**Background**

A maker of wafer dicing saws needs a motor-driven spindle that carries a thin diamond blade through silicon under water jets. It hangs under the saw's feed beam. The saw already has the inverter, air, water and control valves. Operators change blades at the machine with hand tools.

**Goals**

- 1.8 kW at 60,000 rpm; cutting force up to 50 N at the blade.
- Blade orbit no more than 2 microns.
- 20,000 running hours between bearing changes.
- The shaft can be held against 2 N m for a blade change, by a valve that the saw interlocks with the drive.
- An electrical path from the blade to the saw's 5 V, 10 mA height-finding circuit.
- Factory cost under €4,000 at 300 a year.

**Constraints**

- Mounting from above: four M6 screws on 16.5 x 100 mm, reaching 6.5 mm in, and one 3 mm pin 10 mm behind the front right-hand screw, seen from the front. The beam is 40 mm wide and ends 12 mm behind the rear screws; nothing may touch it except the mounting face.
- Body within 75 mm wide, 65 mm below the mounting face and 380 mm long with a blade fitted; 8 kg.
- Blades: 2 inch hub type, 19.05 mm bore, 55.6 mm across, reaching at least 4 mm below the body when new.
- Blade mounts interchange on a 1:15 taper, 16.5 mm at its large end and 18 mm long.
- Clean air at 0.54 to 0.64 MPa, at most 80 l/min; water at 3 bar, 2 l/min. Tubes: 8 mm air, 6 mm water, 4 mm control air.
- Inverter: three-phase, 220 V, 2,000 Hz at most, with 5 V rotor-position inputs. Earthing to IEC 60204-1.
- The maker is a precision machine shop with grinding and balancing. Its suppliers offer castings, mouldings, sheet work, heat treatment, coatings, windings and electronics.

---

### What the blade does to the shaft

I place the blade's seating face 51 mm ahead of the main housing, and the centres of two journal bushes 17 and 135 mm behind that housing's front face. A 50 N cut then loads the front bush with 50 x 186 / 118 = 79 N and the rear one with 29 N.

Holding the shaft is harder. 2 N m against a pin at 11.7 mm radius is 171 N. With the pin 63.5 mm behind the front face, the front bush takes 171 x 71.5 / 118 = 104 N. This sets the bearing load.

### Choices that fix the layout

| Question | Taken | Rejected | Why |
|---|---|---|---|
| Bearings | air films | ball bearings | On a 25 mm shaft at 60,000 rpm, grease won't last 20,000 h, and ball errors reach the blade |
| Motor | behind the rear bush | between the bushes | A 42 mm stator won't pass the 36 mm bush seats; the housing would have to split between journals that must line up |
| Thrust bearing | at the nose | at the tail | Shaft growth acts over about 30 mm to the blade, not over 200 mm |
| Air jets | 72 plain 0.4 mm drillings | pressed-in orifices | Cost: no 72 small parts to buy and fit |
| Shaft lock | air-driven pin | pin pushed in by hand | The saw can interlock only a valve |
| Housings | bar | castings | 300 a year hardly repays patterns, and pores could join air and water passages |

### Hanging low without touching the wafer

The section is a 75 mm round with four flats, 64 mm wide and 56.5 mm high. The shaft lies 22.5 mm above the underside, so a new blade reaches 27.8 - 22.5 = 5.3 mm below it. The side flats leave room for the lock's air elbow, which brings the width to 65 mm. Two pads 0.5 mm proud touch the beam. The first fitting on top begins 1.5 mm behind the beam's end.

### Films of 12 and 15 microns

Each bush has two journals with a vented groove between them. The radial film is 12 microns. A jet's rim there opens 3.14 x 0.4 x 0.012 = 0.015 mm2, against 0.126 mm2 in the hole, so the film edge throttles and a plain drill will do.

I estimate 104 N per bush at half film on the lowest supply; this needs testing. A 38 mm disc, one with the shaft, runs between two pads. The ground spacer round it leaves 15 microns a side.

Both bushes are bonded on one mandrel with flexible epoxy. It keeps the bores in line and lets warm bronze grow inside the cooled housing.

### A rotor that goes in as balanced

The 22 mm rotor passes through the 25 mm bushes, and the outer thrust pad's 26 mm bore passes over the 25.4 mm flinger. Both balancing planes, flinger and rear ring, therefore stay on the shaft from the balancing machine onward.

Four poles need exactly 2,000 Hz at top speed. A 22 x 40 mm rotor at 10 kPa shear gives 0.3 N m, or 1.88 kW at 6,283 rad/s; the air films take about 0.09 kW.

At speed each 10.7 g magnet would pull its glue at nearly 8 MPa, which I won't trust to a warm bond. A carbon sleeve 0.7 mm thick, pressed on 0.04 mm tight, takes the load: the magnets' pull makes about 90 MPa of hoop stress and the press fit's 0.19% stretch at most 270 MPa more, while hoop-wound carbon bears over 1,500 MPa. Three Hall latches read a ring magnet for the position inputs.

### Holding the shaft, and hearing the blade touch

An 8 mm piston gives 27 N at 0.54 MPa, against up to 9 N of spring and about 3 N of seal friction. Its pin moves 3 mm and enters either of two opposite pockets by 2.2 mm. The shaft's waist there is 24.4 mm, so a pin mark can't touch a bush.

The stopper serves the blade nut, and the lock bolt on the bare taper. Drawing the blade mount on takes 6 N m, so a pin spanner holds the mount's flange for that, with the stopper out. The stopper's valve then no longer blocks the drive, so the fitter first stops the spindle, pulls its motor plug and locks the plug in a cover that comes in the box. That cuts the drive and leaves the air on.

Air films insulate the shaft. Two sprung carbons on its rear face close the touch circuit. At 5 mm radius they rub at 31 m/s; on the rotor's outside it would be 69 m/s.

### Water and air through solid metal

Coolant passes one side of the stator, runs forward through an 8 mm gallery, turns round the front bush and returns on the other side. If a fifth of 1.8 kW becomes heat, 2 l/min warms by 2.6 K. The galleries are drilled from both ends and meet in the middle.

Bearing air enters at the rear bush, has its own gallery to the front one, and goes on from there to the thrust pads. Spent air leaves through the nose labyrinth, keeping spray out, through vents underneath, and past the rotor to the rear outlet.

### Materials and processes

| Pieces | Material | Process, and what it asks |
|---|---|---|
| Housings, rear cap, flange, thrust plate, nose cover, stopper cap, washer | stainless 303 | turned and, except for the washer, milled and drilled; straight passages, plugged ends |
| Shaft, spacer, blade mount, lock bolt, stopper piston | stainless 420 | turned and hardened; working faces ground, except on the lock bolt |
| Bushes, thrust pads | phosphor bronze | turned, jets drilled; bores finished to the shaft, pad faces ground flat |
| Stopper guide | phosphor bronze | milled; pin bore reamed |
| Flinger, balance ring, blade nut | aluminium 6061-T6 | turned; metal left for balancing in the two rings |
| Brush holder and caps | phenolic laminate | turned; insulating |
| Brush tubes and discs | brass | turned |
| Stopper gasket | EPDM | laser-cut; webs too narrow for a steel rule |
| Stopper and brush springs | spring steel; stainless 304 | coiled, ends closed |
| Hall board | FR4 | etched and populated |

The 8 kg limit allows stainless bodies, which stand water without a coating. An aluminium rear cap would save 0.22 kg, but its anodising would insulate it from earth, and a screw seat left bare would have to be sealed against spray. Stator, magnets, sleeve, brushes, fittings, glands, plugs and seals are bought. So is the motor plug's lockable cover, which the model leaves out.

Motor and sensor cables enter by separate glands on top. The phases end in a keyed plug, the sensor cores in a five-way plug, and earth on its own screw with a serrated washer.

### Building it and opening it again

1. Plug the cross drillings, bond the bushes and fit the flange with its pad.
2. Balance the rotor and slide it in from the front; add spacer, thrust plate and nose cover.
3. Bring the motor housing over the rotor, bolt it, and fit the Hall board and plugs.
4. Fit the rear cap with its brush gear, then the brushes.
5. Fit the stopper as a cartridge, then fittings, washer and lock bolt.

Brushes come out from the rear. The rear cap comes off without opening the water circuit. The stopper sits under the beam, so changing it means taking the spindle down. The shaft is turned only with air on.

### Against the brief

The model that follows still lacks the shifted upper mode, the stopper at mid-span and the extra motor torque, which hold up the spindle's release.

| Target | Verdict |
|---|---|
| 1.8 kW | Just short: 1.88 kW less the air drag leaves about 1.79 kW at the blade, with no margin. The motor's continuous torque must rise above 0.3 N m, by more current or a longer stack; power and winding temperature are then to be tested |
| 60,000 rpm, 2 micron orbit | Missed: I expect modes near 44,000 and 58,000 rpm, inside the speed range, and rely on film damping and fine balance. The upper one is too near full speed and must move clear above it, by a lighter shaft or stiffer films. These raise the lower one too, which must stay clear below full speed: 18% on both gives 52,000 and 68,000 rpm, at best 8,000 either side; whether that is enough, or the two must also be spread apart, has to be worked out, and stiffer films may cost air or drag. The orbit is to be tested after that |
| 50 N cut | 79 N on the front bush against an estimated 104 N; to be tested |
| Hold 2 N m | Open: 104 N leaves no margin on the lowest supply, and any push on the spanner adds to it. The stopper must move back to mid-span, 76 mm behind the front face, where each bush takes 171 / 2 = 86 N, and the spanner needs two arms, so that the hands' pushes cancel; to be tested there |
| 20,000 h | To be tested, with starts and stops |
| Touch circuit | Path provided; contact at speed and brush wear to be tested |
| Blade reach 4 mm | Met, 5.3 mm |
| 75 wide, 65 high, 380 long | Met: 65, 56.5 and 342 mm |
| Beam clearance | Met; 0.5 mm above the stopper cap, 1.5 mm at the air fitting, 3.6 mm at the air elbow, which rises beside the beam |
| Mounting, blade, taper and tube interfaces | Met as drawn: four M6 on 16.5 x 100 mm, threaded 6.5 mm deep, 3 mm pin hole 10 mm behind the front right one; 19.05 mm blade seat; 1:15 taper, 16.5 mm by 18 mm long; 8, 6 and 4 mm tubes |
| 8 kg | 7.0 kg estimated with blade mount and plugs, without cables; to be weighed |
| 80 l/min | About 70 estimated; to be tested at 0.64 MPa |
| Water at 3 bar, 2 l/min | Flow to be tested |
| Inverter limits | Met: 2,000 Hz, 220 V, 5 V signals |
| Earthing | Own screw; the rear cap is bare stainless and meets the motor housing metal to metal; bond to every outer piece to be tested |
| €4,000 | Not costed, which must be done before release; plain jets, bar stock and Hall latches serve it |

design.py (build123d, millimetres) builds the pieces and their assembly, and ends with product, the parts list, where each made piece names the folder of its shop programs. Its other words: bodies: what moves as one, the first standing still; joins: how the copies of a body hold; joints: a tree, each at 0 in the pose drawn; stops: copies that meet at the end of a range; springs: their two ends; cables: drawn only; order: each copy with the way it comes from, and how far; show: about six seconds of the product at work; beside: lies by the product; part_of: the larger machine; yearly: how many are made in a year; spec: the ratings, loads, sizes and flows of such a product; drives: what moves each axis; tools: tool points with their payload; tolerances: datums, sizes and fits that matter, by piece. Part 1 of 3:

FILE: design.py
"""Air-bearing dicing spindle, 1.8 kW, 60,000 rpm, mounted by its top flat.

The shaft lies along y with the nose toward -y. Stations are measured from the front face of the
main housing, heights from the shaft's axis.
"""

from math import cos, radians, sin, tan
from typing import NamedTuple

from build123d import *


FRONT, REAR, UP, DOWN, RIGHT, LEFT = (0, -1, 0), (0, 1, 0), (0, 0, 1), (0, 0, -1), (1, 0, 0), (-1, 0, 0)
SIDES = (-1, 1)

# Shop standards
EDGE, LEAD_IN, MOUTH = 0.3, 0.5, 0.25  # chamfers on edges, on seats, and on tapped or reamed holes
SLIP, PRESS, RING_PRESS, DOWEL_PRESS = 0.03, 0.03, 0.05, 0.01  # play and interference on a diameter
POINT_ANGLE, REAM_STOCK, BREAK_THROUGH = 118, 0.2, 0.5
THREADS = {  # major diameter, pitch, tap drill; R: ISO 7 pipe threads, whose tapered studs are drawn parallel
    "M2": (2, 0.4, 1.6), "M3": (3, 0.5, 2.5), "M4": (4, 0.7, 3.3), "M5": (5, 0.8, 4.2), "M6": (6, 1, 5),
    "M12x1": (12, 1, 11), "M12x1.5": (12, 1.5, 10.5), "M16x1.5": (16, 1.5, 14.5), "M19x0.75": (19, 0.75, 18.25),
    "R1/8": (9.73, 0.907, 8.6), "R1/4": (13.16, 1.337, 11.5),
}
AIR_PORT_L, COOLANT_PORT_L = 11, 7.5  # full thread of the ISO 7-1 ports Rp 1/4 and Rp 1/8
CAP_HEADS = {2: (3.8, 1.5), 3: (5.5, 2.5), 4: (7, 3)}  # ISO 4762: head diameter, key
M3_CLEAR, M3_BORE, M4_CLEAR, M4_BORE = 3.4, 6.2, 4.5, 7.5
CORD, SEAL_DEPTH, SLIDING_SEAL_DEPTH, SEAL_GROOVE_W = 1, 0.78, 0.87, 1.5  # O-rings are squeezed 22%, or 13% where they slide
SEAL_RELIEF_D, SEAL_RAMP_L = 36.6, 0.9  # ramped recesses let the bushes' O-rings pass the cross holes uncut
SEAL_ENTRY_D, SEAL_ENTRY_L = 36.7, 1  # and a ramp of 19 degrees leads them into each seat

# Section of the body: a round with four flats
BODY_D, BODY_W, BODY_H, AXIS_H = 75, 64, 56.5, 22.5
SIDE_X, PAD_Z = BODY_W / 2, BODY_H - AXIS_H
PAD_H = 0.5
TOP_Z = PAD_Z - PAD_H

# Lengths of the stack, nose to tail, and the station where each piece begins
COVER_T, PLATE_T, SPACER_T, BOSS_L, FLANGE_T, MAIN_L, MOTOR_L, REAR_CAP_L = 4, 7.5, 5.5, 9, 10, 158, 89, 18
BOSS_Y = -FLANGE_T - BOSS_L
SPACER_Y = BOSS_Y - SPACER_T
PLATE_Y = SPACER_Y - PLATE_T
COVER_Y = PLATE_Y - COVER_T
MOTOR_Y = MAIN_L
REAR_CAP_Y = MOTOR_Y + MOTOR_L
TAIL_Y = REAR_CAP_Y + REAR_CAP_L

# Mounting face
MOUNT_X, MOUNT_Y, MOUNT_PITCH, MOUNT_DEPTH = 8.25, 18, 100, 6.5
MOUNT_DOWEL_Y, DOWEL_D, DOWEL_L = 28, 3, 8
RELIEFS = ((36.5, 100.5), (127, MAIN_L))  # the top flat lies lower between and behind the two pads
RUN_OUT_W, RUN_OUT_DEPTH, RUN_OUT_EDGE = 2.5, 0.5, 0.25
RUN_OUTS = (RELIEFS[0][0], RELIEFS[0][1] - RUN_OUT_W, RELIEFS[1][0])
POCKET_Y, POCKET_L, POCKET_X, POCKET_Z, POCKET_R = 56.5, 38, 21.5, 21.5, 8
NOTCH_W, NOTCH_R = 14, 5
POCKET_EDGE = 0.15  # depth to which the rims of pockets and notches are broken; they are drawn sharp

# Bores and spacer are finished to the measured shaft
JOURNAL_D, JOURNAL_L, FILM, THRUST_FILM = 25, 24, 0.012, 0.015
SEAT_D, WEB_D, FRONT_BUSH_L, REAR_BUSH_Y, REAR_BUSH_L = 36, 26, 44, 110, 50
CHAMBER_D, CHAMBER_LAND, BUSH_SEAL_Y = 34, 4, 1.25
JET_D, JET_L, JET_FEED_D, JETS_A_ROW, JET_LAND = 0.4, 0.6, 1.5, 6, 5
BUSH_GAP_W, BUSH_GAP_D, BUSH_VENTS, BUSH_VENT_R, VENT_ROOM_D, VENT_ROOM_L = 2, 28.5, 3, 14.75, 32, 2  # the groove vents to the bush's rear end
TURN_Y, TURN_W, TURN_D, NOSE_SEAL_Y = -6.5, 3, 30, (-9, -2.5)  # the coolant turns round the front bush
DISC_D, DISC_ROOM_D = 38, 38.6
THRUST_BORE_D, THRUST_T, THRUST_HUB_D, THRUST_JET_R, THRUST_JETS = 26, 3, 29, 16, 12
THRUST_CHAMBER_D, THRUST_CHAMBER_L = 35, 2.5
THRUST_RIM_T = THRUST_T - 0.05  # the rest is glue: pad and plate cure face down on a lapping plate, and so lie flush
THRUST_PILOT_L = 1  # the outer pad's hub stands proud of its plate, and centres the nose cover round the flinger
THRUST_L = PLATE_T + THRUST_PILOT_L
FEED_DEPTH = THRUST_T + THRUST_CHAMBER_L / 2

# Galleries: wider than a gun drill would leave them, so that they meet from both ends
GALLERY_D, GALLERY_X, GALLERY_Z = 8, 25, 9
COOLANT_GALLERIES = [(side * GALLERY_X, GALLERY_Z) for side in SIDES]
GALLERIES = [*COOLANT_GALLERIES, (GALLERY_X, -GALLERY_Z)]  # the third carries the bearing air
FRONT_DOWEL_AT, REAR_DOWEL_AT, DOWEL_GRIP = (-GALLERY_X, -GALLERY_Z), (-28, 0), 5
AIR_INLET_Y, AIR_INLET_D = 138.5, 5
AIR_PLUG_Y, AIR_PLUG_Z, EXHAUST_PLUG_Y, EXHAUST_PLUG_Z, SIDE_PLUG_L, SIDE_PLUG_TAP = (24, 118), -6.5, 99, -1, 4, 5.5
EXHAUST_D, EXHAUST_L, EXHAUST_SLOT_X, EXHAUST_SLOT_W, EXHAUST_SLOT_DEPTH = 6, 60, 24, 5, 6
FEED_D, FEED_R, FEED_SLANT, FEED_L = 2, 21.8, 20, 15  # air for the thrust pads
VENT_D, VENT_X, VENT_Y = 2.5, 6, -11  # spent air leaves the nose underneath

# Nose
NOSE_D, NOSE_SCREW_R, NOSE_SCREW_L, HEAD_DEPTH = 51, 22.5, 20, 3
NOSE_DOWEL_X, NOSE_DOWEL_D, NOSE_DOWEL_L, NOSE_DOWEL_GRIP = 22, 2, 14, 4
NOSE_PLUG_L, GAUGE_PLUG_ANGLE = 2, 10
FLANGE_OPEN_SCREWS = [(0, 30.5), (-29, 15.5), (29, 15.5)]  # their head seats open to the outside
FLANGE_SUNK_SCREWS = [(-26.5, -17.5), (26.5, -17.5)]
FLANGE_SCREW_L, GUARD_HOLE = 12, 22.5
TURN_CUTTER_D, TURN_REACH = 20, 24.5  # crescents from the coolant galleries to the front bush
# The flinger stays on the shaft, since the outer thrust pad passes over it; its rim is the front balancing plane
FLINGER_HUB_D, FLINGER_HUB_L, FLINGER_RIM_L, FLINGER_SEAT_D, SEAL_GAP = 19, 3.5, 6, 17, 0.3
FLINGER_D, FLINGER_L = THRUST_BORE_D - 2 * SEAL_GAP, FLINGER_HUB_L + FLINGER_RIM_L

# Shaft: the taper of 3.82 degrees (1:15) takes the blade mount
TAPER_Y, TAPER_L, TAPER_D, TAPER_ANGLE = -37, 18, 16.5, 3.82
TIP_Y = TAPER_Y - TAPER_L
TIP_D = TAPER_D - 2 * TAPER_L * tan(radians(TAPER_ANGLE / 2))
SHOULDER_Y = TAPER_Y + FLINGER_L
ROTOR_D, ROTOR_SEAT_D, STUB_D, JOURNAL_END_Y, SHAFT_END_Y = 22, 16, 15, 160.5, 228
WAIST_D, WAIST_Y, WAIST_RAMP_L = 24.4, (45, 109), 1  # no mark of the stopper's pin can touch a bush
LOCK_POCKET_D, LOCK_POCKET_DEPTH, DISC_ROOT, CENTRE_D = 4.5, 2.7, 0.5, 3
WASHER_D, WASHER_T, WASHER_BORE_D = 18, 3, 6.2
PILOT_D, PILOT_PLAY, PILOT_L, PILOT_DEPTH = 8, 0.01, 2.5, 3  # the washer's spigot centres it in the shaft's tip, or in the blade mount
BOLT_HEAD_D, BOLT_HEAD_L, BOLT_KEY, BOLT_KEY_DEPTH = 12, 4, 4, 3
BOLT_L, BOLT_THREAD_L, BOLT_CONE_D, BOLT_GAP = 22, 17.5, 9.6, 0.2  # a 90 degree cone centres the head in the washer; 8 is engaged with the mount on
HAND_TORQUE = 2

# Blade mount and nut for 2 inch hub blades: bore 19.05 (3/4 inch), 55.6 across, hub 4.5 thick. Blade and nut pass over the washer
BLADE_SEAT_D, BLADE_SEAT_L, BLADE_HUB_T, BLADE_CLAMP_D = 19.05, 6, 4.5, 26
BLADE_MOUNT_L, BLADE_FLANGE_D, BLADE_FLANGE_T, BLADE_WEB_T = 25, 38, 4, 7
NUT_THREAD, NUT_THREAD_L, NUT_RELIEF = "M19x0.75", 6, (1.5, 17.9)
BLADE_FACE_Y = NUT_THREAD_L + BLADE_SEAT_L
MOUNT_TAPER_Y = BLADE_FACE_Y + 4  # the taper grips only well behind the blade's face, so that it can't swell the seat
MOUNT_TAPER_D = tuple(TAPER_D - 2 * (BLADE_MOUNT_L - y + 1) * tan(radians(TAPER_ANGLE / 2)) for y in (MOUNT_TAPER_Y, BLADE_MOUNT_L))  # it seats 1 short of the flinger
# The lock bolt draws the mount on with 6 N m, which keeps the taper shut at top speed. The stopper stays out: a pin spanner holds the flange
MOUNT_SPANNER_R = 16
TRIM_SCREWS, TRIM_SCREW_L, TRIM_DEPTH = 4, 3, 6  # in the flange's rim, where a key reaches them with the blade on
NUT_D, NUT_L, NUT_DISC_T, NUT_PILOT_L, NUT_PLAY, NUT_UNDERCUT = 34, 7, 3.5, 1.5, 0.02, (1.5, 19.5)  # it is centred by the blade's seat
SPANNER_HOLES, SPANNER_HOLE_D, SPANNER_HOLE_R = 4, 2.5, 14.5

# Motor: 0.3 N m is 10 kPa on the rotor and 12.5 A a mm2 in the slots
STATOR_D, STATOR_BORE_D, STACK_Y, STACK_L, SLOTS = 42, 23, 10, 40, 12
SLOT_IN_D, SLOT_OUT_D, TOOTH_W, SLOT_MOUTH_W, END_TURN_L = 25, 35, 3, 1.2, 6.5
KEY_W, KEY_PLAY, KEY_R, KEY_L = 5, 0.1, 22.5, 5  # a lug of the core lies in a keyway, and times the stator to the Hall board
KEYWAY_L = STACK_Y + KEY_L + 1
PHASE_ANGLE, PHASE_R, PHASE_ROOM, PHASE_WINDOW_D, PHASE_WINDOW_R, PHASE_WINDOW_ARC = 40, 15.1, 0.3, 8, 14.2, 32
PHASE_SOCKET, PHASE_TONGUE, PHASE_GRIP_L, PHASE_CORNER = (4.4, 10, 10.5), (3, 8.6, 6), 6, 1  # potted on the end turn, it passes web and board
POLES, MAGNET_D, MAGNET_BORE_D, MAGNET_ARC, GLUE_LINE = 4, 20.6, 16.1, 89.5, 0.03
SLEEVE_PRESS = 0.04  # the bonded magnets are ground on the shaft to this much over the sleeve's measured bore, within 0.005
ROTOR_Y = MOTOR_Y + STACK_Y
BALANCE_L, SENSOR_MAGNET_D, SENSOR_MAGNET_BORE_D, SENSOR_MAGNET_L = 9, 20, 15.5, 4  # the balance ring ends in a cup that bears the magnet's hoop load
STUB_Y = ROTOR_Y + STACK_L + BALANCE_L
SPIGOT_L, CAVITY_D, BOARD_WEB_D, BOARD_WEB_Y, BOARD_SEAT_Y = 3, 37, 27, 59, 64
TIE_BOLTS, TIE_BOLT_L = [(x * 27.5, z * 17.5) for x in SIDES for z in SIDES], 100

# Motor housing: ports and coolant drillings, from its front face
COOLANT_PORT_X, COOLANT_PORT_Y, GLAND_X, GLAND_Y, GLAND_FLOOR_Z = 9.5, 49, 10, 69, 15
MOTOR_SPOT_D, MOTOR_SPOT_Z, SENSOR_SPOT_D, SENSOR_SPOT_Z = 22.5, 31.5, 16.5, 32.5  # spot faces give the glands' seals a whole seat
JACKET_D, JACKET_X, JACKET_UPPER_L, JACKET_LOWER_L, JACKET_PLUG_D, JACKET_PLUG_L = 6, 24, 44, 60, 6.5, 3.3
PORT_LINK_D, PORT_LINK_X, PORT_LINK_SLANT, PORT_LINK_L = 3.5, 7.4, 33, 30
FRONT_LINK_D, FRONT_LINK_Z, FRONT_LINK_SLANT, FRONT_LINK_L, STUB_DEPTH = 4, 10, 31, 38, 4
PORT_LINK_SPOT, FRONT_LINK_SPOT = (4.5, 12), (5, 6.5)  # diameter and depth of the spot faces on which the slanted drills start square
RISER_X, RISER_Y, RISER_Z, RISER_D, RISER_SEAT_D, RISER_SEAT_Z, M5_PLUG_L = 22, 83.5, 32, 4, 6, 27.5, 5
DRAIN_Y, DRAIN_Z = 67, 7.5
WIRE_POCKET_Y, WIRE_POCKET_W, WIRE_POCKET_Z, WIRE_POCKET_R, WIRE_HOLE_D, EARTH_Z = 78, 28, (8, 25), 4, 6, 21.3

# Hall board
BOARD_D, BOARD_BORE_D, BOARD_T, BOARD_SCREW_X, BOARD_HOLE_D = 36, 16, 1.6, 15.25, 2.2
HALL_R, HALL_ANGLES, HALL_SOCKET_Z = 10.4, (210, 270, 330), 13
BOARD_NOTCH_ANGLE, BOARD_NOTCH_R, BOARD_NOTCH_W = 180 - PHASE_ANGLE, PHASE_R - PHASE_SOCKET[0] / 2 - PHASE_ROOM, PHASE_SOCKET[1] + 2 * PHASE_ROOM
HALL_SOCKET, HALL_PLUG = (7, 2.9, 4.25), (6, 1.9, 5)  # JST SH, five ways; the plug is as thin as its tongue

# Rear cap and brushes
CAP_PORT_X, CAP_PORT_Y, CAP_PORT_FLOOR_Z = 10, 9, 6
CAP_SPIGOT_L, CAP_ROOM_D, CAP_ROOM_L, CAP_SCREW_L = 2, 33, 12, 20
CAP_SCREWS = [(0, 29.5), (-28, 0), (28, 0), (-15, -18.5), (15, -18.5)]
HOLDER_D, HOLDER_L, HOLDER_FLANGE_D, HOLDER_FLANGE_T, HOLDER_SCREW_X = 22, 39, 36, 3, 14
SHROUD_D, SHROUD_L, HOLDER_LIP_T, HOLDER_HOLE_D = 17, 3, 1.5, 4.5  # the holder's nose keeps every lead off the shaft's end
BRUSH_X, BRUSH_D, BRUSH_L, BRUSH_PLAY, BRUSH_NECK_D, BRUSH_NECK_L, PIGTAIL_D = 5, 4, 14, 0.1, 3, 1.5, 0.8
TUBE_D, TUBE_L, TUBE_THREAD_L, TUBE_SEAT_DEPTH, BRUSH_DISC_D, BRUSH_DISC_T = 8, 35, 7, 8.5, 4.8, 0.5  # the cap clamps the disc in the tube
BRUSH_CAP_L, BRUSH_CAP_HEAD_L, BRUSH_CAP_SLOT, BRUSH_CAP_RELIEF = 9.5, 4.5, (1, 1), (1.5, 4.6)
CONTACT_Y, CONTACT_D, CONTACT_L, CONTACT_Z, RECEPTACLE_D, RECEPTACLE_L = 5.5, 2, 6, 2.2, 4, 8  # a pin under each tube takes its lead
CONTACT_KNURL_D = 2.05  # it bites into the tube's wall
HOLDER_Y = TAIL_Y - HOLDER_L
TUBE_Y = HOLDER_Y + SHROUD_L + HOLDER_LIP_T
BRUSH_SPRING_Y, BRUSH_DISC_Y = SHAFT_END_Y + BRUSH_L, TUBE_Y + TUBE_L - TUBE_SEAT_DEPTH
# 0.7 N; uncapped, it lifts the disc 3 clear of the holder, and the brush comes out by its pigtail
BRUSH_SPRING = dict(wire=0.25, outer=3.6, active_coils=18, free_length=29, fitted_length=BRUSH_DISC_Y - BRUSH_SPRING_Y)

# Stopper
STOPPER_Y, STOPPER_SEAT_D, STOPPER_Z, STOPPER_GAP, STOPPER_FLAT_X = 63.5, 36, 19, 0.25, 16
GASKET_T, GASKET_SQUEEZE = 0.5, 0.1  # it keeps the cutting water out of the shaft's bore
STOPPER_CAP_Z = STOPPER_Z + GASKET_T - GASKET_SQUEEZE
STOPPER_H = TOP_Z - STOPPER_CAP_Z
STOPPER_SCREW_Y, GUIDE_SCREW_R, GUIDE_ANGLE, STOPPER_DISH_D, STOPPER_DISH_DEPTH = 12, 7.3, 45, 10, 2
STOPPER_HEAD_DEPTH, GUIDE_HEAD_DEPTH, STOPPER_PORT_Z, ELBOW_TILT = 3.5, 4, 27.5, 35
STOPPER_SCREW_L, STOPPER_TAP, STOPPER_DRILL = 14, 3.8, 4.6  # blind
CYLINDER_D, CYLINDER_L, CYLINDER_PORT_D, STROKE = 8, 9.2, 1.5, 3
PIN_D, PIN_GAP, PISTON_L, PISTON_BOSS_D = 4, 0.5, 3.2, 5
GUIDE_L, GUIDE_W, GUIDE_T, GUIDE_ROOM, GUIDE_PILOT_D, GUIDE_PILOT_L, GUIDE_STOP_L = 21, 11, 4, 0.3, 10, 2.2, 2
WELL_D, WELL_DEPTH, GUIDE_VENT_D, GUIDE_VENT_R = 6.4, 6.2, 1.2, 3.3
PIN_Z = JOURNAL_D / 2 + PIN_GAP
PIN_L = STOPPER_Z + GUIDE_STOP_L + STROKE - PIN_Z
WELL_Z = STOPPER_Z + GUIDE_STOP_L - WELL_DEPTH
# 6 N at rest and 9 N locked, against about 3 N of the greased seal; the wire works at a third of its strength
STOPPER_SPRING = dict(wire=0.55, outer=6, active_coils=6.5, free_length=16, fitted_length=WELL_DEPTH + STROKE)

# Fittings: thread, its length, body diameter, body height, tube
AIR_FITTING, COOLANT_FITTING, COLLAR_H = ("R1/4", 9, 14, 15.5, 8), ("R1/8", 6, 12, 13.5, 6), 4.5
ELBOW_REACH, ELBOW_D, ELBOW_LEG = 12.3, 9, 15
MOTOR_CABLE_D, SENSOR_CABLE_D, GLAND_THREAD_L, MOTOR_GLAND_H, SENSOR_GLAND_H = 7.5, 5.5, 8, 25, 15
MOTOR_SEAL, SENSOR_SEAL, GLAND_SEAL_T, GLAND_SEAL_SQUEEZE = (20, 16), (16, 12), 2, 0.3
MOTOR_GLAND_Z, SENSOR_GLAND_Z = (z + GLAND_SEAL_T - GLAND_SEAL_SQUEEZE for z in (MOTOR_SPOT_Z, SENSOR_SPOT_Z))
MOTOR_PLUG_D, MOTOR_PLUG_L, SENSOR_PLUG_T, SENSOR_PLUG_W, SENSOR_PLUG_L = 28, 66, 15, 32, 38
HOOD_EAR_Z, HOOD_SEAM, HOOD_SLEEVE, HOOD_SCREW_X, HOOD_SCREW_Z, JACK_PITCH = 28, 0.3, (9, 2), 7, 13, 25
PLUG_SCREW_D, PLUG_HEAD_D, PLUG_HEAD_H = 2.8, 4.6, 2.2
LUG_T, EARTH_WASHER = 0.6, (6, 3.2, 0.4)  # DIN 6798 washer, its teeth not drawn


class Outline(NamedTuple):
    """A turned face: where it starts, then (diameter, end) for each step. Two diameters make a taper, 0 closes a bore."""

    start: float
    steps: list
    inside: bool = False
    edge: float = EDGE

    def corners(self):
        """(diameter, station) from start to end, with a chamfer on every outer corner."""
        way = -1 if self.inside else 1
        sizes = [d if isinstance(d, tuple) else (d, d) for d, _ in self.steps]
        stations = [self.start, *(end for _, end in self.steps)]
        points = []
        for i, (first, last) in enumerate(sizes):
            rise = way * (first - sizes[i - 1][1]) / 2 if i else self.edge
            fall = way * (last - sizes[i + 1][0]) / 2 if i + 1 < len(sizes) else self.edge
            rise, fall = (min(step, self.edge) if step > 0.1 and first else 0 for step in (rise, fall))
            y0, y1 = stations[i], stations[i + 1]
            for d, y in ((first - 2 * way * rise, y0), (first, y0 + rise), (last, y1 - fall), (last - 2 * way * fall, y1)):
                if (point := (round(d, 3), round(y, 3))) not in points[-1:]:
                    points.append(point)
        return points


class Groove(NamedTuple):
    start: float
    width: float
    d: float


class Drilling(NamedTuple):
    """A hole: mouth, direction, drill, depth at full size, and the reamer or tap that finishes it."""

    at: tuple
    along: tuple
    d: float
    depth: float
    flat: bool = False
    finish_d: float = 0
    finish_depth: float = 0
    pitch: float = 0


class Bush(NamedTuple):
    outside: Outline
    bore: Outline
    grooves: list
    gap: Groove
    holes: list


def drilled(at, along, d, depth):
    return Drilling(at, along, d, depth)


def counterbored(at, along, d, depth):
    return Drilling(at, along, d, depth, flat=True)


def reamed(at, along, d, depth, beyond=1):
    return Drilling(at, along, round(d - REAM_STOCK, 1), depth + beyond, finish_d=d, finish_depth=depth)


def tapped(at, along, thread, length, depth=None):
    d, pitch, drill_d = THREADS[thread]
    return Drilling(at, along, drill_d, depth or length + 2 * pitch, finish_d=d, finish_depth=length, pitch=pitch)


def seal_seat(at, along, bore):
    """The counterbore of a face O-ring round a passage."""
    return counterbored(at, along, bore + 2 * CORD, SEAL_DEPTH)


def seal_groove(start, bore, depth=SEAL_DEPTH):
    return Groove(start, SEAL_GROOVE_W, bore - 2 * depth)


def seal_relief(start, end):
    ramps = (SEAT_D, SEAL_RELIEF_D), (SEAL_RELIEF_D, SEAT_D)
    return Outline(start, [(ramps[0], start + SEAL_RAMP_L), (SEAL_RELIEF_D, end - SEAL_RAMP_L), (ramps[1], end)], True, 0)


def seal_entry(mouth, way):
    """The ramp at a seat's mouth; way: 1 if the seat lies behind it, -1 if ahead."""
    start, end = sorted((mouth, mouth + way * SEAL_ENTRY_L))
    return Outline(start, [((SEAL_ENTRY_D, SEAT_D)[::way], end)], True, 0)


def polar(radius, angle):
    return radius * cos(radians(angle)), radius * sin(radians(angle))


def station(place, y):
    return place[0], y, place[1]


def radial(d, angle, y):
    """Mouth and direction of a hole that runs from a round face toward the axis."""
    return station(polar(d / 2, angle), y), station(polar(-1, angle), 0)


NOSE_SCREWS = [polar(NOSE_SCREW_R, 45 + 90 * i) for i in range(4)]
NOSE_DOWELS = [(side * NOSE_DOWEL_X, 0) for side in SIDES]
GUIDE_SCREWS = [polar(side * GUIDE_SCREW_R, GUIDE_ANGLE) for side in SIDES]
FLANGE_SCREWS = FLANGE_OPEN_SCREWS + FLANGE_SUNK_SCREWS
JACKETS = [(x * JACKET_X, z * GALLERY_Z) for x in SIDES for z in SIDES]
FEED_AT = (0, FEED_R)
RADIAL_FEED_L = (NOSE_D - THRUST_CHAMBER_D) / 2 + BREAK_THROUGH

# Main housing
MAIN_OUTSIDE = Outline(0, [(BODY_D, MAIN_L), (STATOR_D - 2 * SLIP, MAIN_L + SPIGOT_L)])
MAIN_BORE = Outline(0, [(SEAT_D, FRONT_BUSH_L), (VENT_ROOM_D, FRONT_BUSH_L + VENT_ROOM_L), (WEB_D, REAR_BUSH_Y), (SEAT_D, MAIN_L + SPIGOT_L)], True, LEAD_IN)
MAIN_SEAL_RELIEFS = [seal_relief(y + CHAMBER_LAND, y + length - CHAMBER_LAND) for y, length in ((0, FRONT_BUSH_L), (REAR_BUSH_Y, REAR_BUSH_L))]
MAIN_SEAL_ENTRIES = [seal_entry(0, 1), seal_entry(MAIN_L + SPIGOT_L, -1)]
GUIDE_FLOOR_Z = STOPPER_Z - GUIDE_T - GUIDE_ROOM
MAIN_HOLES = [
    *[tapped((side * MOUNT_X, y, PAD_Z), DOWN, "M6", MOUNT_DEPTH) for side in SIDES for y in (MOUNT_Y, MOUNT_Y + MOUNT_PITCH)],
    reamed((MOUNT_X, MOUNT_DOWEL_Y, PAD_Z), DOWN, DOWEL_D, 5),
    tapped((0, AIR_INLET_Y, TOP_Z), DOWN, "R1/4", AIR_PORT_L, AIR_PORT_L + 2.1),
    drilled((0, AIR_INLET_Y, TOP_Z), DOWN, AIR_INLET_D, TOP_Z - SEAT_D / 2 + 1),
    *[tapped((0, STOPPER_Y + side * STOPPER_SCREW_Y, STOPPER_Z), DOWN, "M3", STOPPER_TAP, STOPPER_DRILL) for side in SIDES],
    reamed((0, STOPPER_Y, GUIDE_FLOOR_Z), DOWN, GUIDE_PILOT_D, 3),
    *[tapped((SIDE_X, y, AIR_PLUG_Z), LEFT, "M4", SIDE_PLUG_TAP, 16) for y in AIR_PLUG_Y],
    tapped((SIDE_X, EXHAUST_PLUG_Y, EXHAUST_PLUG_Z), LEFT, "M4", SIDE_PLUG_TAP, 19.5),
    *[tapped(station(at, 0), REAR, "M3", 6) for at in FLANGE_SCREWS],
    *[tapped(station(at, MAIN_L), FRONT, "M4", 13) for at in TIE_BOLTS],
    reamed(station(FRONT_DOWEL_AT, 0), REAR, DOWEL_D - DOWEL_PRESS, DOWEL_GRIP),
    reamed(station(REAR_DOWEL_AT, MAIN_L), FRONT, DOWEL_D - DOWEL_PRESS, DOWEL_GRIP),
    *[seal_seat(station(at, y), way, GALLERY_D) for at in GALLERIES for y, way in ((0, REAR), (MAIN_L, FRONT))],
    seal_seat(station(FEED_AT, 0), REAR, FEED_D),
]
MAIN_GALLERIES = [
    *[drilled(station(at, y), way, GALLERY_D, MAIN_L / 2 + BREAK_THROUGH) for at in GALLERIES for y, way in ((0, REAR), (MAIN_L, FRONT))],
    drilled((GALLERY_X, MAIN_L, 0), FRONT, EXHAUST_D, EXHAUST_L),
    drilled(station(FEED_AT, SEAL_DEPTH / 2), (0, *polar(1, -FEED_SLANT)), FEED_D, FEED_L),
]

# Motor housing
MOTOR_OUTSIDE = Outline(0, [(BODY_D, MOTOR_L)])
MOTOR_BORE = Outline(0, [(STATOR_D, STACK_Y + STACK_L), (CAVITY_D, BOARD_WEB_Y), (BOARD_WEB_D, BOARD_SEAT_Y), (CAVITY_D, MOTOR_L)], True)
MOTOR_HOLES = [
    *[tapped((side * COOLANT_PORT_X, COOLANT_PORT_Y, TOP_Z), DOWN, "R1/8", COOLANT_PORT_L) for side in SIDES],
    counterbored((-GLAND_X, GLAND_Y, TOP_Z), DOWN, MOTOR_SPOT_D, TOP_Z - MOTOR_SPOT_Z),
    counterbored((GLAND_X, GLAND_Y, TOP_Z), DOWN, SENSOR_SPOT_D, TOP_Z - SENSOR_SPOT_Z),
    tapped((-GLAND_X, GLAND_Y, MOTOR_SPOT_Z), DOWN, "M16x1.5", GLAND_THREAD_L - 1, MOTOR_SPOT_Z - GLAND_FLOOR_Z),
    tapped((GLAND_X, GLAND_Y, SENSOR_SPOT_Z), DOWN, "M12x1.5", GLAND_THREAD_L - 0.5, SENSOR_SPOT_Z - GLAND_FLOOR_Z),
    *[counterbored((side * RISER_X, RISER_Y, RISER_Z + 1), DOWN, RISER_SEAT_D, RISER_Z + 1 - RISER_SEAT_Z) for side in SIDES],
    *[tapped((side * RISER_X, RISER_Y, RISER_SEAT_Z), DOWN, "M5", M5_PLUG_L + 1.5) for side in SIDES],
    tapped((SIDE_X, DRAIN_Y, DRAIN_Z), LEFT, "M4", SIDE_PLUG_TAP, SIDE_X - JACKET_X),
    *[counterbored(station(at, 0), REAR, GALLERY_D, STUB_DEPTH) for at in COOLANT_GALLERIES],
    reamed(station(REAR_DOWEL_AT, 0), REAR, DOWEL_D + SLIP, 4),
    *[reamed(station(at, MOTOR_L), FRONT, JACKET_PLUG_D - PRESS, JACKET_PLUG_L + 0.1) for at in JACKETS],
    *[tapped(station(at, MOTOR_L), FRONT, "M3", 6) for at in CAP_SCREWS],
    *[drilled((side * GLAND_X, WIRE_POCKET_Y, EARTH_Z), FRONT, WIRE_HOLE_D, 6) for side in SIDES],
    tapped((0, WIRE_POCKET_Y, EARTH_Z), FRONT, "M3", 6.5),
]
PORT_LINKS = [((side * PORT_LINK_X, COOLANT_PORT_Y, TOP_Z), station(polar(1, side * PORT_LINK_SLANT - 90), 0)) for side in SIDES]
FRONT_LINKS = [((side * (GALLERY_X + JACKET_X) / 2, 0, FRONT_LINK_Z), (0, *polar(1, -FRONT_LINK_SLANT))) for side in SIDES]
MOTOR_GALLERIES = [
    *[tapped((side * BOARD_SCREW_X, BOARD_SEAT_Y, 0), FRONT, "M2", BOARD_SEAT_Y - BOARD_WEB_Y + 1) for side in SIDES],
    *[drilled(station(at, y), way, M4_CLEAR, MOTOR_L / 2 + BREAK_THROUGH) for at in TIE_BOLTS for y, way in ((0, REAR), (MOTOR_L, FRONT))],
    *[drilled((x, MOTOR_L, z), FRONT, JACKET_D, JACKET_UPPER_L if z > 0 else JACKET_LOWER_L) for x, z in JACKETS],
    *[hole for link in PORT_LINKS for hole in (counterbored(*link, *PORT_LINK_SPOT), drilled(*link, PORT_LINK_D, PORT_LINK_L))],
    *[hole for link in FRONT_LINKS for hole in (counterbored(*link, *FRONT_LINK_SPOT), drilled(*link, FRONT_LINK_D, FRONT_LINK_L))],
    *[drilled((side * RISER_X, RISER_Y, RISER_SEAT_Z), DOWN, RISER_D, RISER_SEAT_Z + GALLERY_Z + 1) for side in SIDES],
]

# Front flange, thrust spacer, thrust plate and nose cover
FLANGE_OUTSIDE = Outline(BOSS_Y, [(NOSE_D, -FLANGE_T), (BODY_D, 0)])
FLANGE_BORE = Outline(BOSS_Y, [(DISC_D, BOSS_Y + THRUST_T), (THRUST_CHAMBER_D, BOSS_Y + THRUST_T + THRUST_CHAMBER_L), (THRUST_HUB_D, BOSS_Y + PLATE_T), (SEAT_D, 0)], True)
FLANGE_RELIEF, FLANGE_ENTRY = seal_relief(TURN_Y - SEAL_RAMP_L, TURN_Y + TURN_W + SEAL_RAMP_L), seal_entry(0, -1)
FLANGE_HOLES = [
    *[tapped(station(at, BOSS_Y), REAR, "M3", 7) for at in NOSE_SCREWS],
    seal_seat(station(FEED_AT, BOSS_Y), REAR, FEED_D),
    *[counterbored(station(at, -FLANGE_T), REAR, M3_BORE, HEAD_DEPTH) for at in FLANGE_SUNK_SCREWS],
    *[drilled(station(at, 0), FRONT, M3_CLEAR, FLANGE_T - HEAD_DEPTH + BREAK_THROUGH) for at in FLANGE_SCREWS],
    *[tapped((side * GUARD_HOLE, 0, GUARD_HOLE), FRONT, "M4", FLANGE_T + 1.5) for side in SIDES],
    *[counterbored(station(at, 0), FRONT, GALLERY_D, -TURN_Y) for at in COOLANT_GALLERIES],
    reamed(station(FRONT_DOWEL_AT, 0), FRONT, DOWEL_D + SLIP, 4),
]
FLANGE_GALLERIES = [
    *[reamed(station(at, BOSS_Y), REAR, NOSE_DOWEL_D - DOWEL_PRESS, NOSE_DOWEL_GRIP) for at in NOSE_DOWELS],
    drilled(station(FEED_AT, 0), FRONT, FEED_D, -BOSS_Y),
    *[reamed(*radial(NOSE_D, angle, BOSS_Y + FEED_DEPTH), FEED_D, RADIAL_FEED_L, 0) for angle in (90, GAUGE_PLUG_ANGLE)],
    *[drilled((side * VENT_X, VENT_Y, -AXIS_H), UP, VENT_D, 6.5) for side in SIDES],
]
SPACER_OUTSIDE, SPACER_BORE = Outline(0, [(NOSE_D, SPACER_T)]), Outline(0, [(DISC_ROOM_D, SPACER_T)], True)
SPACER_HOLES = [
    *[drilled(station(at, 0), REAR, M3_CLEAR, SPACER_T + BREAK_THROUGH) for at in NOSE_SCREWS],
    *[drilled(station(at, 0), REAR, NOSE_DOWEL_D + 0.2, SPACER_T + BREAK_THROUGH) for at in NOSE_DOWELS],
    drilled(station(FEED_AT, 0), REAR, FEED_D, SPACER_T + BREAK_THROUGH),
    *[drilled((side * VENT_X, SPACER_T / 2, -AXIS_H), UP, VENT_D, 5.5) for side in SIDES],
]
PLATE_OUTSIDE = Outline(0, [(NOSE_D, PLATE_T)])
PLATE_BORE = Outline(0, [(THRUST_HUB_D, PLATE_T - THRUST_T - THRUST_CHAMBER_L), (THRUST_CHAMBER_D, PLATE_T - THRUST_T), (DISC_D, PLATE_T)], True)
PLATE_HOLES = [
    *[reamed(station(at, PLATE_T), FRONT, NOSE_DOWEL_D + SLIP, 4.8, 0.8) for at in NOSE_DOWELS],
    seal_seat(station(FEED_AT, PLATE_T), FRONT, FEED_D),
    drilled(station(FEED_AT, PLATE_T), FRONT, FEED_D, THRUST_T + THRUST_CHAMBER_L),
]
PLATE_GALLERIES = [
    *[drilled(station(at, PLATE_T), FRONT, M3_CLEAR, PLATE_T + BREAK_THROUGH) for at in NOSE_SCREWS],
    reamed(*radial(NOSE_D, 90, PLATE_T - FEED_DEPTH), FEED_D, RADIAL_FEED_L, 0),
]
COVER_OUTSIDE = Outline(0, [(NOSE_D, COVER_T)])
COVER_BORE = Outline(0, [
    (FLINGER_HUB_D + 2 * SEAL_GAP, TAPER_Y + FLINGER_HUB_L - SEAL_GAP - COVER_Y), (THRUST_BORE_D, COVER_T - THRUST_PILOT_L - SEAL_GAP), (THRUST_HUB_D, COVER_T),
], True)
COVER_HOLES = [drilled(station(at, HEAD_DEPTH), REAR, M3_CLEAR, COVER_T - HEAD_DEPTH + BREAK_THROUGH) for at in NOSE_SCREWS]

# Thrust pads and journal bushes
THRUST_OUTSIDE = Outline(0, [(DISC_D - SLIP, THRUST_RIM_T), (THRUST_HUB_D - SLIP, THRUST_L)])
THRUST_BORE = Outline(0, [(THRUST_BORE_D, THRUST_L)], True)
THRUST_FEED_L = THRUST_RIM_T - 2 * JET_L
THRUST_HOLES = [
    hole
    for at in (polar(THRUST_JET_R, 360 * (i + 0.5) / THRUST_JETS) for i in range(THRUST_JETS))
    for hole in (drilled(station(at, THRUST_RIM_T), FRONT, JET_FEED_D, THRUST_FEED_L), drilled(station(at, 0), REAR, JET_D, 2 * JET_L))
]
BUSH_D = SEAT_D - SLIP
JET_START_D = JOURNAL_D + 4 * JET_L


def bush_seals(length):
    return BUSH_SEAL_Y, length - BUSH_SEAL_Y - SEAL_GROOVE_W


def bush(start, length, *more_grooves):
    """The ring chamber lies between 0 and length; what lies ahead of 0 stands in the flange."""
    gap = Groove(length - JOURNAL_L - BUSH_GAP_W, BUSH_GAP_W, BUSH_GAP_D)
    grooves = [Groove(CHAMBER_LAND, length - 2 * CHAMBER_LAND, CHAMBER_D), *[seal_groove(y, SEAT_D) for y in bush_seals(length)], *more_grooves]
    jets = [
        hole
        for y in (JET_LAND, gap.start - JET_LAND, gap.start + gap.width + JET_LAND, length - JET_LAND)
        for angle in (360 * i / JETS_A_ROW for i in range(JETS_A_ROW))
        for hole in (drilled(*radial(CHAMBER_D, angle, y), JET_FEED_D, (CHAMBER_D - JET_START_D) / 2), drilled(*radial(JET_START_D, angle, y), JET_D, 3 * JET_L))
    ]
    vents = [drilled(station(polar(BUSH_VENT_R, 180 / JETS_A_ROW + 360 * i / BUSH_VENTS), length), FRONT, VENT_D, JOURNAL_L + gap.width / 2) for i in range(BUSH_VENTS)]
    return Bush(Outline(start, [(BUSH_D, length)]), Outline(start, [(JOURNAL_D, length)], True), grooves, gap, [*vents, *jets])


FRONT_BUSH = bush(-FLANGE_T, FRONT_BUSH_L, Groove(TURN_Y, TURN_W, TURN_D), *[seal_groove(y, SEAT_D) for y in NOSE_SEAL_Y])
REAR_BUSH = bush(0, REAR_BUSH_L)

# Shaft and what turns with it
SHAFT_D = JOURNAL_D - 2 * FILM
DISC_Y, DISC_ROOT_D = (SPACER_Y + THRUST_FILM, BOSS_Y - THRUST_FILM), SHAFT_D + 2 * DISC_ROOT
SHAFT_WAIST = Outline(WAIST_Y[0], [((SHAFT_D, WAIST_D), WAIST_Y[0] + WAIST_RAMP_L), (WAIST_D, WAIST_Y[1] - WAIST_RAMP_L), ((WAIST_D, SHAFT_D), WAIST_Y[1])], edge=0)
SHAFT_OUTSIDE = Outline(TIP_Y, [
    ((TIP_D, TAPER_D), TAPER_Y), (FLINGER_SEAT_D + RING_PRESS, SHOULDER_Y), (SHAFT_D, DISC_Y[0] - DISC_ROOT),
    ((SHAFT_D, DISC_ROOT_D), DISC_Y[0]), (DISC_D, DISC_Y[1]), ((DISC_ROOT_D, SHAFT_D), DISC_Y[1] + DISC_ROOT),
    (SHAFT_D, SHAFT_WAIST.start), *SHAFT_WAIST.steps, (SHAFT_D, JOURNAL_END_Y),
    (ROTOR_D, ROTOR_Y), (ROTOR_SEAT_D + RING_PRESS, STUB_Y), (STUB_D, SHAFT_END_Y),
])
SHAFT_PILOT = Outline(TIP_Y, [(PILOT_D, TIP_Y + PILOT_DEPTH), (0, SHAFT_END_Y)], True)
SHAFT_THREAD = tapped((0, TIP_Y + PILOT_DEPTH, 0), REAR, "M6", BOLT_L - WASHER_T - PILOT_DEPTH + 1.5)
LOCK_POCKETS = [counterbored(*radial(WAIST_D, angle, STOPPER_Y), LOCK_POCKET_D, LOCK_POCKET_DEPTH) for angle in (90, 270)]
FLINGER_OUTSIDE = Outline(0, [(FLINGER_HUB_D, FLINGER_HUB_L), (FLINGER_D, FLINGER_L)])
FLINGER_BORE = Outline(0, [(FLINGER_SEAT_D, FLINGER_L)], True)
BALANCE_H = BALANCE_L + SENSOR_MAGNET_L
BALANCE_OUTSIDE, BALANCE_BORE = Outline(0, [(ROTOR_D, BALANCE_H)]), Outline(0, [(ROTOR_SEAT_D, BALANCE_L), (SENSOR_MAGNET_D, BALANCE_H)], True)
WASHER_H, WASHER_CONE_D = WASHER_T + PILOT_L, BOLT_CONE_D - 2 * BOLT_GAP
WASHER_OUTSIDE = Outline(0, [(WASHER_D, WASHER_T), (PILOT_D - PILOT_PLAY, WASHER_H)])
WASHER_BORE = Outline(0, [((WASHER_CONE_D, WASHER_BORE_D), (WASHER_CONE_D - WASHER_BORE_D) / 2), (WASHER_BORE_D, WASHER_H)], True, 0)
BOLT_D = THREADS["M6"][0]
BOLT_OUTSIDE = Outline(-BOLT_HEAD_L, [(BOLT_HEAD_D, 0), ((BOLT_CONE_D, BOLT_D), (BOLT_CONE_D - BOLT_D) / 2), (BOLT_D, BOLT_L)], edge=0.7)
BOLT_PILOT = counterbored((0, -BOLT_HEAD_L, 0), REAR, BOLT_KEY, BOLT_KEY_DEPTH)

# Blade mount and its nut, each from its front face
BLADE_FLANGE_Y = BLADE_MOUNT_L - BLADE_FLANGE_T
BLADE_MOUNT_OUTSIDE = Outline(0, [(THREADS[NUT_THREAD][0], NUT_THREAD_L), (BLADE_SEAT_D, BLADE_FACE_Y), (BLADE_CLAMP_D, BLADE_FLANGE_Y), (BLADE_FLANGE_D, BLADE_MOUNT_L)], edge=LEAD_IN)
BLADE_MOUNT_BORE = Outline(0, [(PILOT_D, BLADE_WEB_T), (MOUNT_TAPER_D[0], MOUNT_TAPER_Y), (MOUNT_TAPER_D, BLADE_MOUNT_L)], True)
BLADE_MOUNT_UNDERCUT = Groove(BLADE_WEB_T, MOUNT_TAPER_Y - BLADE_WEB_T, 16)
BLADE_MOUNT_GROOVE = Groove(NUT_THREAD_L - NUT_RELIEF[0], *NUT_RELIEF)
TRIM_HOLES = [tapped(*radial(BLADE_FLANGE_D, 360 * i / TRIM_SCREWS, BLADE_FLANGE_Y + BLADE_FLANGE_T / 2), "M2", TRIM_DEPTH) for i in range(TRIM_SCREWS)]
MOUNT_SPANNER_HOLES = [
    drilled(station(polar(MOUNT_SPANNER_R, 360 * (i + 0.5) / SPANNER_HOLES), BLADE_MOUNT_L), FRONT, SPANNER_HOLE_D, BLADE_FLANGE_T + BREAK_THROUGH) for i in range(SPANNER_HOLES)
]
NUT_GROOVE = Groove(NUT_L - NUT_PILOT_L - NUT_UNDERCUT[0], *NUT_UNDERCUT)
NUT_OUTSIDE = Outline(0, [(NUT_D, NUT_DISC_T), (BLADE_CLAMP_D, NUT_L)])
NUT_BORE = Outline(0, [(THREADS[NUT_THREAD][0], NUT_L - NUT_PILOT_L), (BLADE_SEAT_D + NUT_PLAY, NUT_L)], True)
NUT_HOLES = [drilled(station(polar(SPANNER_HOLE_R, 360 * i / SPANNER_HOLES), 0), REAR, SPANNER_HOLE_D, NUT_DISC_T + BREAK_THROUGH) for i in range(SPANNER_HOLES)]

# Stopper: cap and guide have their origins on the faces that clamp the gasket
STOPPER_OUTSIDE = Outline(0, [(STOPPER_SEAT_D - 2 * STOPPER_GAP, STOPPER_H)])
STOPPER_BORE = Outline(0, [(CYLINDER_D, CYLINDER_L), (0, STOPPER_H)], True, LEAD_IN)
STOPPER_SEATS = [*[((0, side * STOPPER_SCREW_Y), STOPPER_HEAD_DEPTH) for side in SIDES], *[(at, GUIDE_HEAD_DEPTH) for at in GUIDE_SCREWS]]
STOPPER_HOLES = [
    counterbored((0, 0, STOPPER_H), DOWN, STOPPER_DISH_D, STOPPER_DISH_DEPTH),
    *[counterbored((*at, STOPPER_H), DOWN, M3_BORE, depth) for at, depth in STOPPER_SEATS],
    *[drilled((*at, STOPPER_H - depth), DOWN, M3_CLEAR, STOPPER_H - depth + BREAK_THROUGH) for at, depth in STOPPER_SEATS],
]
STOPPER_PORTS = [
    hole
    for side in SIDES
    for at, way in [((side * STOPPER_FLAT_X, 0, STOPPER_PORT_Z - STOPPER_CAP_Z), (-side, 0, 0))]
    for hole in (tapped(at, way, "M5", M5_PLUG_L + 1.5), drilled(at, way, CYLINDER_PORT_D, STOPPER_FLAT_X - CYLINDER_D / 2 + BREAK_THROUGH))
]
GASKET_D, GASKET_HOLES = 2 * STOPPER_FLAT_X, [((0, 0), CYLINDER_D), *[(at, M3_CLEAR) for at, _ in STOPPER_SEATS]]
GUIDE_H = GUIDE_STOP_L + GUIDE_T + GUIDE_PILOT_L
GUIDE_HOLES = [
    drilled((0, GUIDE_VENT_R, -GUIDE_T - GUIDE_PILOT_L), UP, GUIDE_VENT_D, GUIDE_H - WELL_DEPTH + 1),
    counterbored((0, 0, GUIDE_STOP_L), DOWN, WELL_D, WELL_DEPTH),
    reamed((0, 0, GUIDE_STOP_L - WELL_DEPTH), DOWN, PIN_D, GUIDE_H - WELL_DEPTH + BREAK_THROUGH),
    *[tapped((side * GUIDE_SCREW_R, 0, 0), DOWN, "M3", GUIDE_T + 1) for side in SIDES],
]
PISTON_H = STOPPER_CAP_Z + CYLINDER_L - PIN_Z
PISTON_OUTSIDE = Outline(0, [(PIN_D - SLIP, PIN_L), (CYLINDER_D - 2 * SLIP, PIN_L + PISTON_L), (PISTON_BOSS_D, PISTON_H)])

PISTON_GROOVE = seal_groove(PIN_L + (PISTON_L - SEAL_GROOVE_W) / 2, CYLINDER_D, SLIDING_SEAL_DEPTH)

# Rear cap and brush gear
CAP_SPIGOT_D = CAVITY_D - 2 * SLIP
REAR_CAP_BORE = Outline(-CAP_SPIGOT_L, [(CAP_ROOM_D, CAP_ROOM_L), (HOLDER_D, REAR_CAP_L)], True)
REAR_CAP_HOLES = [
    *[counterbored(station(at, 0), REAR, M4_BORE, 4.5) for at in TIE_BOLTS],
    *[counterbored(station(at, REAR_CAP_L), FRONT, M3_BORE, HEAD_DEPTH) for at in CAP_SCREWS],
    *[drilled(station(at, 0), REAR, M3_CLEAR, REAR_CAP_L - HEAD_DEPTH + BREAK_THROUGH) for at in CAP_SCREWS],
    *[tapped((side * HOLDER_SCREW_X, REAR_CAP_L, 0), FRONT, "M3", 7) for side in SIDES],
    tapped((-CAP_PORT_X, CAP_PORT_Y, TOP_Z), DOWN, "R1/4", AIR_PORT_L, TOP_Z - CAP_PORT_FLOOR_Z),
    tapped((CAP_PORT_X, CAP_PORT_Y, TOP_Z), DOWN, "M12x1", 9, TOP_Z - CAP_PORT_FLOOR_Z),
]
HOLDER_H = HOLDER_L + HOLDER_FLANGE_T
HOLDER_OUTSIDE = Outline(0, [(HOLDER_D - 0.1, HOLDER_L), (HOLDER_FLANGE_D, HOLDER_H)], edge=LEAD_IN)
HOLDER_SHROUD = Outline(0, [(SHROUD_D, SHROUD_L), (0, HOLDER_H)], True, LEAD_IN)
TUBE_STATION = TUBE_Y - HOLDER_Y
HOLDER_HOLES = [
    *[counterbored((side * BRUSH_X, HOLDER_H, 0), FRONT, TUBE_D, HOLDER_H - TUBE_STATION) for side in SIDES],
    *[drilled((side * BRUSH_X, SHROUD_L, 0), REAR, HOLDER_HOLE_D, HOLDER_LIP_T + BREAK_THROUGH) for side in SIDES],
    *[counterbored((side * BRUSH_X, TUBE_STATION + CONTACT_Y, -HOLDER_D / 2), UP, HOLDER_HOLE_D, HOLDER_D / 2 - CONTACT_Z) for side in SIDES],
    *[drilled((side * HOLDER_SCREW_X, HOLDER_H, 0), FRONT, M3_CLEAR, HOLDER_FLANGE_T + BREAK_THROUGH) for side in SIDES],
]
TUBE_OUTSIDE = Outline(0, [(TUBE_D - 0.1, TUBE_L)])
TUBE_THREAD = tapped((0, TUBE_L, 0), FRONT, "M6", TUBE_THREAD_L, TUBE_SEAT_DEPTH)._replace(flat=True)
TUBE_BORE = drilled((0, 0, 0), REAR, BRUSH_D, TUBE_L - TUBE_SEAT_DEPTH + BREAK_THROUGH)
TUBE_CONTACT = reamed((0, CONTACT_Y, -TUBE_D / 2), UP, CONTACT_D - PRESS, (TUBE_D - BRUSH_D) / 2 + BREAK_THROUGH, BREAK_THROUGH)
BRUSH_DISC_OUTSIDE = Outline(-BRUSH_NECK_L, [(BRUSH_NECK_D, 0), (BRUSH_DISC_D, BRUSH_DISC_T)], edge=0.15)
BRUSH_DISC_BORE = Outline(-BRUSH_NECK_L, [(PIGTAIL_D + 0.2, BRUSH_DISC_T)], True, 0)
BRUSH_CAP_TIP_L = TUBE_SEAT_DEPTH - TUBE_THREAD_L
BRUSH_CAP_OUTSIDE = Outline(-BRUSH_CAP_L, [(BRUSH_DISC_D, BRUSH_CAP_TIP_L - BRUSH_CAP_L), (THREADS["M6"][0], 0), (TUBE_D - 0.1, BRUSH_CAP_HEAD_L)])
BRUSH_CAP_GROOVE = Groove(-BRUSH_CAP_RELIEF[0], *BRUSH_CAP_RELIEF)


def across(y):
    """The plane at a station; a sketch on it has x across and z up."""
    return Plane.XZ.offset(-y)


def half_section(outline, plane=Plane.XY):
    points = [(d / 2, y) for d, y in outline.corners() if d]
    with BuildSketch(plane) as section:
        Polygon((0, points[0][1]), *points, (0, points[-1][1]), align=None)
    return section.sketch


def groove_section(grooves):
    with BuildSketch() as section:
        for groove in grooves:
            with Locations((groove.d / 2, groove.start)):
                Rectangle(BODY_D, groove.width, align=(Align.MIN, Align.MIN))
    return section.sketch


def undercut_section(groove):
    """A groove in a bore."""
    return half_section(Outline(groove.start, [(groove.d, groove.start + groove.width)], True, 0))


def body_section(y, top=TOP_Z):
    with BuildSketch(across(y)) as section:
        Circle(BODY_D / 2)
        with Locations((0, -AXIS_H)):
            Rectangle(BODY_W, AXIS_H + top, align=(Align.CENTER, Align.MIN), mode=Mode.INTERSECT)
    return section.sketch


def underside(y):
    """What lies below the flat that keeps the nose clear of the wafer."""
    with BuildSketch(across(y)) as section:
        with Locations((0, -AXIS_H)):
            Rectangle(NOSE_D, NOSE_D / 2, align=(Align.CENTER, Align.MAX))
    return section.sketch


def open_seats(y, places):
    """Seats for M3 heads that run out radially."""
    with BuildSketch(across(y)) as seats:
        for place in places:
            SlotCenterPoint(Vector(place) + Vector(place).normalized() * M3_BORE, place, M3_BORE)
    return seats.sketch


def rim(part, y):
    """The outer edges of the end face at a station."""
    faces = [face for face in part.faces().filter_by(Plane.XZ) if abs(face.center().Y - y) < 1e-6]
    return max(faces, key=lambda face: face.area).outer_wire().edges()


def drill(holes):
    cutters = []
    for hole in holes:
        r = hole.d / 2
        points = [(r, hole.depth), (0, hole.depth + (0 if hole.flat else r / tan(radians(POINT_ANGLE / 2))))]
        if hole.finish_d:
            big = hole.finish_d / 2
            mouth = [(big + MOUTH, 0), (big, MOUTH), (big, hole.finish_depth)]
            points = mouth + ([(r, hole.finish_depth), *points] if hole.finish_depth < hole.depth else points)
        else:
            points = [(r, 0), *points]
        plane = Plane(hole.at, z_dir=hole.along)
        section = Face(Wire.make_polygon([plane.from_local_coords((x, 0, z)) for x, z in [(0, 0), *points]]))
        cutters.append(Solid.revolve(section, 360, Axis(hole.at, hole.along)))
    add(cutters, mode=Mode.SUBTRACT)


def make_main_housing():
    with BuildPart() as housing:
        extrude(body_section(0, PAD_Z), MAIN_L, dir=REAR)
        for start, end in RELIEFS:
            with Locations((0, start, TOP_Z)):
                Box(BODY_W, end - start, PAD_Z, align=(Align.CENTER, Align.MIN, Align.MIN), mode=Mode.SUBTRACT)
        chamfer(rim(housing.part, 0) + rim(housing.part, MAIN_L), EDGE)
        with Locations(*[(0, y, TOP_Z - RUN_OUT_DEPTH) for y in RUN_OUTS]):
            Box(BODY_W, RUN_OUT_W, PAD_Z, align=(Align.CENTER, Align.MIN, Align.MIN), mode=Mode.SUBTRACT)
        lips = housing.edges().filter_by(Axis.X).filter_by_position(Axis.Y, RUN_OUTS[0], RUN_OUTS[-1] + RUN_OUT_W)
        chamfer(lips.filter_by_position(Axis.Z, TOP_Z, PAD_Z), RUN_OUT_EDGE)
        revolve(half_section(Outline(MAIN_L - SPIGOT_L, MAIN_OUTSIDE.steps[1:])), Axis.Y)
        for outline in (MAIN_BORE, *MAIN_SEAL_RELIEFS, *MAIN_SEAL_ENTRIES):
            revolve(half_section(outline), Axis.Y, mode=Mode.SUBTRACT)
        # Shoulder pockets, and the notches that open the stopper's two ports
        with BuildSketch(Plane.XY.offset(POCKET_Z)):
            with Locations(*[(side * (POCKET_X + 2 * POCKET_R), POCKET_Y + POCKET_L / 2) for side in SIDES]):
                RectangleRounded(4 * POCKET_R, POCKET_L, POCKET_R)
        extrude(amount=PAD_Z, mode=Mode.SUBTRACT)
        with BuildSketch(Plane.YZ):
            with Locations((STOPPER_Y, POCKET_Z)):
                RectangleRounded(NOTCH_W, PAD_Z, NOTCH_R, align=(Align.CENTER, Align.MIN))
        extrude(amount=BODY_W, both=True, mode=Mode.SUBTRACT)
        # Seat of the stopper cap, and the pocket of its guide
        with Locations((0, STOPPER_Y, STOPPER_Z)):
            Cylinder(STOPPER_SEAT_D / 2, PAD_Z, align=(Align.CENTER, Align.CENTER, Align.MIN), mode=Mode.SUBTRACT)
        with Locations((0, STOPPER_Y, TOP_Z)):
            Cone(STOPPER_SEAT_D / 2, STOPPER_SEAT_D / 2 + EDGE, EDGE, align=(Align.CENTER, Align.CENTER, Align.MAX), mode=Mode.SUBTRACT)
        with BuildSketch(Plane.XY.offset(GUIDE_FLOOR_Z)):
            with Locations((0, STOPPER_Y)):
                SlotOverall(GUIDE_L + 2 * GUIDE_ROOM, GUIDE_W + 2 * GUIDE_ROOM, rotation=GUIDE_ANGLE)
        extrude(amount=STOPPER_Z - GUIDE_FLOOR_Z, mode=Mode.SUBTRACT)
        drill(MAIN_GALLERIES)
        drill(MAIN_HOLES)
    return housing.part
